We supply consumables and accessories to laboratories that measure how much light a liquid absorbs. Customers with very small, costly samples want a reusable ultra-micro cuvette with a stopper for the instruments they already own.

1. It must slide into a standard sprung square holder: pocket 12.65 to 13 mm wide and about 30 mm deep, beam centre 15 mm above the pocket floor.
2. The light path through the liquid is 10 mm, with an error of no more than 0.2%.
3. It must be usable from 220 to 1,000 nm.
4. A reading must need no more than 100 µL of sample. The beams are upright and slit-shaped; leave them at least 5 mm² of clear opening.
5. Light that has not crossed the sample must not reach the detector.
6. Users fill and empty it from above with 200 µL pipette tips: 0.9 mm across at the end, about 1.1 mm wider for every 10 mm of length. Bubbles must not stay in the beam.
7. The stopper keeps the sample from drying out. It goes in and comes out by hand with no more than 35 N, and stays in when the cell is upended. It need not hold pressure.
8. Closed, the cell stands no more than 52 mm high, to clear the instrument's lid. At least 10 mm must show above the holder for the fingers.
9. It is rinsed with water and 70% ethanol between samples, and used from 4 to 60 °C.
10. We expect to sell 3,000 a year.

The maker is a precision glass and instrument shop that saws, drills, grinds, laps, polishes and does furnace work. Its suppliers offer optical materials, adhesives, coatings, machined metal, and moulded or machined plastics and rubber.

**Design reasoning**

**What 100 µL allows**

The path is fixed at 10 mm, so each square millimetre of opening takes 10 µL. The 5 mm² minimum uses 50 µL. The rest of the allowance must cover the liquid above the beam, because a meniscus or a bubble inside the beam spoils the reading.

An ordinary cell, 10 mm square inside, needs 10 x 10 x 4 = 400 µL to cover a beam 4 mm high. The chamber must therefore be narrow. The pipette tip sets how narrow: it has to reach the floor, and 4 mm up it is already about 1.3 mm wide. I make the chamber 1.6 mm wide and 4 mm high. That gives 6.4 mm² of opening and 64 µL in the beam.

**Getting the tip down and the air out**

The simplest layout is a 1.6 mm slot running straight up to the mouth. It fails on the tip, which grows to 1.6 mm only 6.4 mm from its end. In a slot 32 mm deep it would jam some 25 mm above the floor.

So the slot stays short and a round passage opens above it. A throat of Ø3 mm leads into a 45-degree funnel, then a bore of Ø8.5 mm. At the top of the throat, 6 mm above the chamber floor, the tip is about 1.6 mm wide. A centred tip leaves 0.7 mm of air all round for the displaced air to escape.

A flat chamber roof would trap bubbles against the windows. The roof therefore rises at 15 degrees from each window to the throat, a climb of about 1 mm. The throat ends in a drill-point cone that runs into the chamber, so no ledge holds liquid there.

The volumes are 64 µL in the beam, 11 µL under the roof and 9 µL more in the throat, 84 µL in all. A charge of 85 µL stands 2.1 mm above the opening. About 20 µL lies above the beam as a reserve against evaporation, less what the meniscus takes.

**Setting 10 mm in one piece**

One option is a block 12.5 mm deep with a window sunk into a pocket on each side. The path would then lie between two pocket floors, which cannot be lapped right across.

Instead the core is a block exactly 10 mm thick. Its front and back are plain faces, lapped to ±0.01 mm, and the windows lie on them. Only one dimension sets the path.

Flat strips 1.25 mm thick bring the body to 12.5 mm square. On each face these are a lower plate 12.7 mm high, a window 4.6 mm high and an upper plate 27.7 mm high. A single clear plate over the full height would save four strips and four seams, and the core would still mask the beam. It would also need nearly ten times the area of clear optical quartz, so I accept the extra strips.

**Black where there is no sample**

Ordinary glass and most clear plastics absorb too much at 220 nm, so the windows are synthetic UV quartz. The core and plates are black quartz glass, opaque all through. Light that misses the opening at the sides or below meets at least 7 mm of black glass in the direction of the beam. Just above the opening the sloping roof leaves only a thin black wedge at each window. A painted mask would wear and would be exposed to ethanol.

Glue would touch the sample and meet ethanol at every rinse. The polished faces are fused in a furnace instead, which works because core, plates and windows are all quartz glass and expand alike. The window overlaps the opening by 0.3 mm above and below, which leaves over 0.2 mm at the tolerance limits.

**A mouth that stays inside the core**

The stopper's seat is Ø9.15 mm and the rim Ø9.8 mm. Both fit within the 10 mm core, so no fused seam crosses the sealing surface. That leaves only 0.425 mm of core wall at the seat. The upper plate backs it up to 1.675 mm. The seat is ground after fusing, when that support is in place.

**A plug that fingers can move**

A loose lid falls off when the cell is upended. A solid polyethylene plug 0.1 mm oversize is far too tight: 200 MPa x 0.1/9.15 gives at least 2.2 MPa, over 200 mm² of seat that is 440 N, and at a friction of 0.25 it takes 110 N to slide.

The stopper is therefore a hollow low-density polyethylene plug with a wall of about 0.7 mm and three lips 0.25 mm thick. Only the lips touch the seat, and they bend. At roughly 30 N per lip, sliding takes 3 x 30 x 0.25 = 22.5 N. Spread over the 1.5 mm lip pitch, that load is about 0.7 MPa on the glass, or some 2 MPa of hoop stress in the 1.675 mm wall.

The lips are Ø9.3 mm, the leading one Ø9.25 mm, all +0.1/0. Against a 9.15 H8 seat they are 0.08 to 0.25 mm oversize. The head is Ø12 x 1.5 mm. It lands on the top face as the stop and stays inside the body's outline. Its 48 serrations help the fingers twist it.

**Making 3,000 a year**

- **Core:** cut from black quartz bar, diamond-drilled and ground. The passage narrows downward, so it is all reached from the top. The chamber runs straight through from face to face. The chamber is ground smooth before fusing, since no tool reaches into it afterwards.
- **Plates and windows:** diced from flat stock. One design of each serves front and back. Outer edges are bevelled against chipping.
- **Stopper:** injection moulded. Two side jaws form the neck and upper lips. An unsplit ring forms the leading lip, so no mould seam crosses that seal. The gate sits in a dimple below the head's surface.

The stopper is bought from a moulder, made to this design. For the rest the shop buys quartz bar, plate and wafer.

**Order of assembly**

1. Wash and inspect the core, and measure the path.
2. Stand the core and lower plates on one flat. Lay on the lower plate, window and upper plate, front then back. The lower plate's height places the window.
3. Fuse and anneal, with the open throat as the vent.
4. Plug the bore, grind the seat and outside, polish the windows, then wash.
5. Test for leaks and transmission, then press in the stopper.

**Check against the brief**

1. Holder: met. The body is 12.5 ± 0.1 mm, so at least 0.05 mm of play remains in the tightest pocket. The opening is centred at 15 mm, its floor and roof held within 0.05 mm.
2. Path: met, 0.1% at the tolerance limit.
3. Wavelengths: met by the choice of window quartz, which transmits from below 200 nm to beyond 2,000 nm; transmission is tested on the cells.
4. Sample and opening: met, 85 µL and 6.4 mm².
5. Stray light: to be tested in an instrument. The black core leaves no clear path from front to back except through the chamber; the thin wedges above the opening are the place to watch, and the light they pass must be worked out from the black quartz's absorption before release.
6. Pipette: met, with 0.15 mm a side at the tightest point for a centred tip. Bubble clearance is to be tested.
7. Stopper: not yet met. The estimate is 28 N in and 20 N out, against 35 N. If that holds for the drawn oversize of 0.15 mm and grows in proportion, the tightest fit, 0.25 mm, takes 28 x 0.25/0.15 = 47 N to push in. Unless trials show less, the lips must be thinner or their tolerance narrower. Friction far exceeds the cell's weight of 0.12 N. Protection from drying isn't shown yet: filled, closed cells must be weighed over time, at 60 °C too.
8. Height: met, 46.5 mm closed, with 15 mm of body above the holder.
9. Cleaning and temperature: met for the materials, since quartz and polyethylene both stand water and ethanol, and low-density polyethylene serves to about 80 °C. The stopper's grip after heat is to be tested.
10. Volume: the processes suit 3,000 a year; not costed.

The trade-offs are these. No swab reaches the inside of the windows, so cleaning depends on prompt rinsing. The mask cuts off any beam wider than 1.6 mm, which costs signal. Two more faults of the stopper stay open. Polyethylene takes some set if kept closed and hot, and the stopper may then sit loosely in the cold: from 60 to 4 °C a lip shrinks by 9.3 x 0.0002 x 56 = 0.1 mm, so one that has fully set to the seat's size when hot would stand clear of it. A springier material, which takes less set, must be settled before release. The thin head gives the fingers little to hold for a 20 N pull; it must grow thicker, and the 52 mm limit leaves 5.5 mm for that.

design.py (build123d, millimetres) builds the pieces and their assembly, and ends with product, the parts list, where each made piece names the folder of its shop programs. Its other words: bodies: what moves as one, the first standing still; joins: how the copies of a body hold; joints: a tree, each at 0 in the pose drawn; holds_by: the pair that keeps a setting, or hand, or load; flexible: thin and springy; stops: copies that meet at the end of a range; order: each copy with the way it comes from, and how far; show: about six seconds of the product at work; comes_out: pulls right out; yearly: how many are made in a year; spec: the ratings, loads, sizes and flows of such a product; turn: leaves its place by turning; tolerances: datums, sizes and fits that matter, by piece.

FILE: design.py
"""Ultra-micro cuvette: a black quartz core, faced with fused windows and plates, and a ribbed stopper."""
from math import radians, tan

from build123d import *


# Cell
SIDE, HEIGHT = 12.5, 45  # standard cuvette, for a holder of 12.65 to 13
PATH = 10
BEAM_Z = 15  # standard centre height above the holder's floor
CHAMBER_W, CHAMBER_H = 1.6, 4  # the aperture; 64 uL lie in the beam, and the charge is 85 uL
ROOF_SLOPE = 15  # degrees; the roof rises from each window to the throat and leads air out of the beam
WINDOW_H = 4.6
BEVEL = 0.35
FOOT_BEVEL = 0.2
MOUTH_D, MOUTH_BEVEL = 9.8, 0.2
LEAD_ANGLE = 15  # degrees; with the bevel it makes a lead-in 0.67 deep
SEAT_D, SEAT_H = 9.15, 7.5  # 0.1 to 0.15 under the stopper's lips
BORE_D = 8.5  # left as drilled below the seat
THROAT_D, THROAT_H = 3, 2  # passes a 200 uL pipette tip with air beside it
DRILL_POINT = 118  # the throat ends in this cone, which drains into the chamber

FACE_T = (SIDE - PATH) / 2
FLOOR_Z, ROOF_Z = BEAM_Z - CHAMBER_H / 2, BEAM_Z + CHAMBER_H / 2
RIDGE_Z = ROOF_Z + PATH / 2 * tan(radians(ROOF_SLOPE))
LOWER_H = BEAM_Z - WINDOW_H / 2
UPPER_Z = LOWER_H + WINDOW_H
UPPER_H = HEIGHT - UPPER_Z
POINT_Z = ROOF_Z - THROAT_D / 2 / tan(radians(DRILL_POINT / 2))
FUNNEL_Z = ROOF_Z + THROAT_H
BORE_Z = FUNNEL_Z + (BORE_D - THROAT_D) / 2
SEAT_Z = HEIGHT - SEAT_H
LEAD_R = MOUTH_D / 2 - MOUTH_BEVEL
LEAD_Z = HEIGHT - MOUTH_BEVEL - (LEAD_R - SEAT_D / 2) / tan(radians(LEAD_ANGLE))
FUNNEL = [(THROAT_D / 2, ROOF_Z), (THROAT_D / 2, FUNNEL_Z), (BORE_D / 2, BORE_Z)]  # guides the tip
SEAT = [(BORE_D / 2, SEAT_Z - (SEAT_D - BORE_D) / 2), (SEAT_D / 2, SEAT_Z), (SEAT_D / 2, LEAD_Z),
        (LEAD_R, HEIGHT - MOUTH_BEVEL), (MOUTH_D / 2, HEIGHT)]

# Stopper
HEAD_D, HEAD_H, HEAD_R, HEAD_DRAFT = 12, 1.5, 0.1, 3
FLUTES, FLUTE_D, FLUTE_DEPTH = 48, 0.6, 0.15
RECESS_D, RECESS_DEPTH = 9, 0.15
DIMPLE_D, DIMPLE_DEPTH = 3.2, 0.2
SHANK_D, SHANK_L, SHANK_R = 7.6, 7, 0.3
LIP_DS = (9.3, 9.3, 9.25)  # from the head down; each bends back in the seat and presses on it with about 30 N
LIP_FIRST, LIP_PITCH, LIP_T, LIP_R = 2.4, 1.5, 0.25, 0.1
WALL, DRAFT = 0.7, 0.5  # of the hollow shank
LIP_ZS = [-LIP_FIRST - i * LIP_PITCH for i in range(len(LIP_DS))]
LIFT = SHANK_L + 3

ON_BASE = (Align.CENTER, Align.CENTER, Align.MIN)


def make_core():
    """Black block whose thickness is the light path; it masks the beam round the chamber."""
    with BuildPart() as core:
        Box(SIDE, PATH, HEIGHT, align=ON_BASE)
        chamfer(core.edges().filter_by(Axis.Y).group_by(Axis.Z)[-1], BEVEL)
        chamfer(core.edges().filter_by(Axis.Y).group_by(Axis.Z)[0], FOOT_BEVEL)
        with BuildSketch(Plane.YZ):  # chamber
            Polygon((-PATH / 2, FLOOR_Z), (PATH / 2, FLOOR_Z), (PATH / 2, ROOF_Z), (0, RIDGE_Z), (-PATH / 2, ROOF_Z),
                    align=None)
        extrude(amount=CHAMBER_W / 2, both=True, mode=Mode.SUBTRACT)
        with BuildSketch(Plane.XZ):  # throat, funnel, bore, stopper seat and lead-in
            Polygon((0, POINT_Z), *FUNNEL, *SEAT, (0, HEIGHT), align=None)
        revolve(axis=Axis.Z, mode=Mode.SUBTRACT)
    return core.part


def facing(height):
    """A strip across the cell: its fused face lies on y = 0, its outer upright edges are bevelled."""
    with BuildPart() as strip:
        Box(SIDE, FACE_T, height, align=(Align.CENTER, Align.MAX, Align.MIN))
        chamfer(strip.edges().filter_by(Axis.Z).group_by(Axis.Y)[0], BEVEL)
    return strip.part


def make_window():
    """Clear UV quartz; closes one end of the chamber."""
    return facing(WINDOW_H)


def make_lower_plate():
    """Black quartz, flush with the window above it."""
    with BuildPart() as plate:
        add(facing(LOWER_H))  # fused to the core, seam
        chamfer(plate.faces().sort_by(Axis.Z)[0].edges().sort_by(Axis.Y)[:-1], FOOT_BEVEL)
    return plate.part


def make_upper_plate():
    """Black quartz, flush with the window below it."""
    with BuildPart() as plate:
        add(facing(UPPER_H))  # fused to the core, seam
        chamfer(plate.faces().sort_by(Axis.Z)[-1].edges().sort_by(Axis.Y)[:-1], BEVEL)
    return plate.part


def make_stopper():
    """Hollow plug, open below; the head's underside lies on z = 0."""
    shank_r, floor, slope = SHANK_D / 2, HEAD_H - RECESS_DEPTH, tan(radians(DRAFT))
    nose = (shank_r - (SHANK_L + LIP_ZS[-1]) * slope, -SHANK_L)
    neck, ceiling = (shank_r, 0), (shank_r - WALL - SHANK_L * slope, 0)
    rim = (HEAD_D / 2 - HEAD_H * tan(radians(HEAD_DRAFT)), HEAD_H)
    with BuildPart() as stopper:
        with BuildSketch(Plane.XZ) as section:
            Polygon((0, 0), ceiling, (shank_r - WALL, -SHANK_L), nose, (shank_r, LIP_ZS[-1]), neck, (HEAD_D / 2, 0),
                    rim, (0, HEAD_H), align=None)
            for corner, radius in ((nose, SHANK_R), (neck, SHANK_R), (ceiling, SHANK_R), (rim, HEAD_R)):
                fillet(section.vertices().sort_by_distance(corner)[0], radius)
            for lip_d, z in zip(LIP_DS, LIP_ZS):  # sealing lips
                root = LIP_T / 2 + (lip_d / 2 - shank_r + WALL / 2) * slope
                Polygon((shank_r - WALL / 2, z - root), (lip_d / 2, z - LIP_T / 2),
                        (lip_d / 2, z + LIP_T / 2), (shank_r - WALL / 2, z + root), align=None)
                fillet(section.vertices().sort_by_distance((shank_r, z))[:2], LIP_R)
        revolve(axis=Axis.Z)
        with PolarLocations(HEAD_D / 2 + FLUTE_D / 2 - FLUTE_DEPTH, FLUTES):  # serration
            Cylinder(FLUTE_D / 2, 3 * HEAD_H, rotation=(0, -HEAD_DRAFT, 0), mode=Mode.SUBTRACT)
        with BuildSketch(Plane.XZ):  # recess, and the dimple that sinks the gate
            with BuildLine():
                Polyline((DIMPLE_D / 2, floor), (RECESS_D / 2 - 2 * RECESS_DEPTH, floor), (RECESS_D / 2, HEAD_H),
                         (0, HEAD_H), (0, floor - DIMPLE_DEPTH))
                TangentArc((0, floor - DIMPLE_DEPTH), (DIMPLE_D / 2, floor), tangent=(1, 0))
            make_face()
        revolve(axis=Axis.Z, mode=Mode.SUBTRACT)
    return stopper.part


if __name__ == "__main__":
    window, lower_plate, upper_plate = make_window(), make_lower_plate(), make_upper_plate()
    faces = [Rot(0, 0, turn) * Pos(0, -PATH / 2, 0) for turn in (0, 180)]
    assembly = Compound(children=[
        Location() * make_core(),  # Core-1
        *[face * lower_plate for face in faces],  # Lower plate
        *[face * Pos(0, 0, LOWER_H) * window for face in faces],  # Window
        *[face * Pos(0, 0, UPPER_Z) * upper_plate for face in faces],  # Upper plate
        Location((0, 0, HEIGHT + LIFT)) * make_stopper(),  # Stopper-1
    ])

FACINGS = ("Lower plate", "Window", "Upper plate")
BLACK_QUARTZ = {"material": "quartz glass", "finish": "#101616 glossy"}
BY_THE_SIDES = {"grip": "Core-1", "at": [SIDE / 2, 0, HEIGHT - 6], "source": "estimated"}
BY_THE_HEAD = {"joint": "stopper.slide", "grip": "Stopper-1", "at": [HEAD_D / 2, 0, HEIGHT + LIFT + HEAD_H / 2],
               "hold": "Core-1", "by": [["Stopper-1", "Core-1"]], "source": "worked"}
# Gap under the stopper's head against the force in N, at a friction of 0.25: one step for each lip in the seat
OPENING = [(0, 0), (0.7, 17), (1.1, 20), (2, 20), (2.1, 13), (3.5, 13), (3.6, 7), (4.8, 7), (5, 0), (LIFT, 0)]
CLOSING = [(LIFT, 0), (5, 0), (4.5, 10), (4.3, 8), (3.5, 8), (2.8, 19), (2.7, 17), (2, 17), (1.4, 28), (1.2, 24), (0, 24)]
FACING_FIT = {"general": "ISO 2768-fH", "datums": [[0, 0, WINDOW_H / 2], [0, -FACE_T / 2, 0]]}

product = {
    "name": "Ultra-micro quartz cuvette with stopper",
    "yearly": 3000,
    "pieces": {
        "Core": {"folder": "core", **BLACK_QUARTZ, "finish": "#1c2626 matt"},
        "Lower plate": {"folder": "lower_plate", **BLACK_QUARTZ},
        "Window": {"folder": "window", "material": "quartz glass", "finish": "clear"},
        "Upper plate": {"folder": "upper_plate", **BLACK_QUARTZ},
        "Stopper": {"folder": "stopper", "material": "LDPE", "finish": "translucent white plastic", "flexible": True},
    },
    "bodies": {"cell": ["Core-1"], "stopper": ["Stopper-1"]},
    # Polished faces are fused in a furnace, all over and without filler
    "joins": [[f"{name}-{n}", "Core-1", "weld"] for name in FACINGS for n in (1, 2)]
    + [[f"{name}-{n}", f"Window-{n}", "weld"] for name in ("Lower plate", "Upper plate") for n in (1, 2)],
    # The stopper twists without end, and the lips hold it only over the last 5 mm; above that the hand does
    "joints": [{"name": "stopper", "type": "turn-slide", "on": "cell", "moves": "stopper", "at": [0, 0, HEIGHT],
                "axis": [0, 0, 1], "range": {"slide": [-LIFT, 0], "turn": [-180, 180]},
                "comes_out": True, "holds_by": ["Stopper-1", "Core-1"]}],
    "stops": [{"joint": "stopper.slide", "at": -LIFT, "between": ["Stopper-1", "Core-1"]}],
    # The seat and the outside are finished on the fused cell, before the stopper is added
    "order": [{"put": ["Core-1"]},
              *[{"put": [f"{name}-{n}"], "from": [0, way, 0], "travel": 10}
                for n, way in ((1, -1), (2, 1)) for name in FACINGS],
              {"put": ["Stopper-1"], "from": [0, 0, 1], "travel": 10}],
    "show": [{"move": {"stopper.slide": -LIFT}, "seconds": 2.5}, {"move": {"stopper.turn": 45}, "seconds": 1},
             {"move": {"stopper.slide": 0, "stopper.turn": 0}, "seconds": 2.5}],
    # The window overlaps the aperture by 0.2 or more, and the mouth stays 0.05 or more inside the fused seams
    "tolerances": {
        "Core": {"general": "ISO 2768-fH", "datums": [[0, -PATH / 2, LOWER_H / 2], [0, 0, 0], [SIDE / 2, 0, BEAM_Z]],
                 "features": [{"at": [0, PATH / 2, LOWER_H / 2], "place": 0.01},
                              {"at": [0, 0, FLOOR_Z], "place": 0.05, "ra": 0.2},
                              {"at": [0, PATH / 4, (ROOF_Z + RIDGE_Z) / 2], "place": 0.05, "ra": 0.2},
                              {"at": [SEAT_D / 2, 0, HEIGHT - SEAT_H / 2], "size": "H8", "position": 0.05, "ra": 0.4}]},
        "Lower plate": {**FACING_FIT, "features": [{"at": [0, -FACE_T / 2, LOWER_H], "place": 0.02}]},
        # Both faces of a window are polished flat, and parallel within 1 arc minute
        "Window": {**FACING_FIT, "features": [{"at": [0, -FACE_T / 2, WINDOW_H], "place": 0.02},
                                              {"at": [0, -FACE_T, WINDOW_H / 2], "place": 0.01, "ra": 0.01}]},
        "Stopper": {"datums": [[(SHANK_D + HEAD_D) / 4, 0, 0], [SHANK_D / 2, 0, -LIP_FIRST / 2]],
                    "features": [{"at": [d / 2, 0, z], "size": [0, 0.1]} for d, z in zip(LIP_DS, LIP_ZS)]},
    },
    "spec": {
        "size": [SIDE, SIDE, HEIGHT + LIFT + HEAD_H], "grams": 12,  # open; closed it is HEIGHT + HEAD_H high
        "mates": [["Core-1", "cuvette"]],  # the holder meets core, plates and windows as one fused body
        "wetted": ["Core-1", "Window-1", "Window-2", "Stopper-1"], "meets": ["water", "ethanol"], "range_c": [4, 60],
        "acts": [
            {"act": "push cap open", "from": -LIFT, "to": 0, **BY_THE_HEAD,
             "curve": [[gap - LIFT, force] for gap, force in OPENING]},
            {"act": "pipette tip in, to fill or empty", "mate": "tip 200", **BY_THE_SIDES, "hold": "Core-1",
             "by": ["tip sliding on the funnel"], "curve": [[0, 0], [HEIGHT - BORE_Z, 0.1], [HEIGHT - FLOOR_Z, 0.5]]},
            {"act": "push cap close", "from": 0, "to": -LIFT, **BY_THE_HEAD,
             "curve": [[gap - LIFT, force] for gap, force in CLOSING]},
            {"act": "cuvette into holder", "mate": "cuvette holder", **BY_THE_SIDES,
             "by": ["the holder's leaf spring"], "curve": [[0, 0], [3, 3], [5, 2], [30, 2]]},
            {"act": "cuvette out of holder", "mate": "cuvette holder", **BY_THE_SIDES,
             "by": ["the holder's leaf spring"], "curve": [[0, 2.5], [1, 2], [25, 2], [30, 0.12]]},
        ],
    },
}
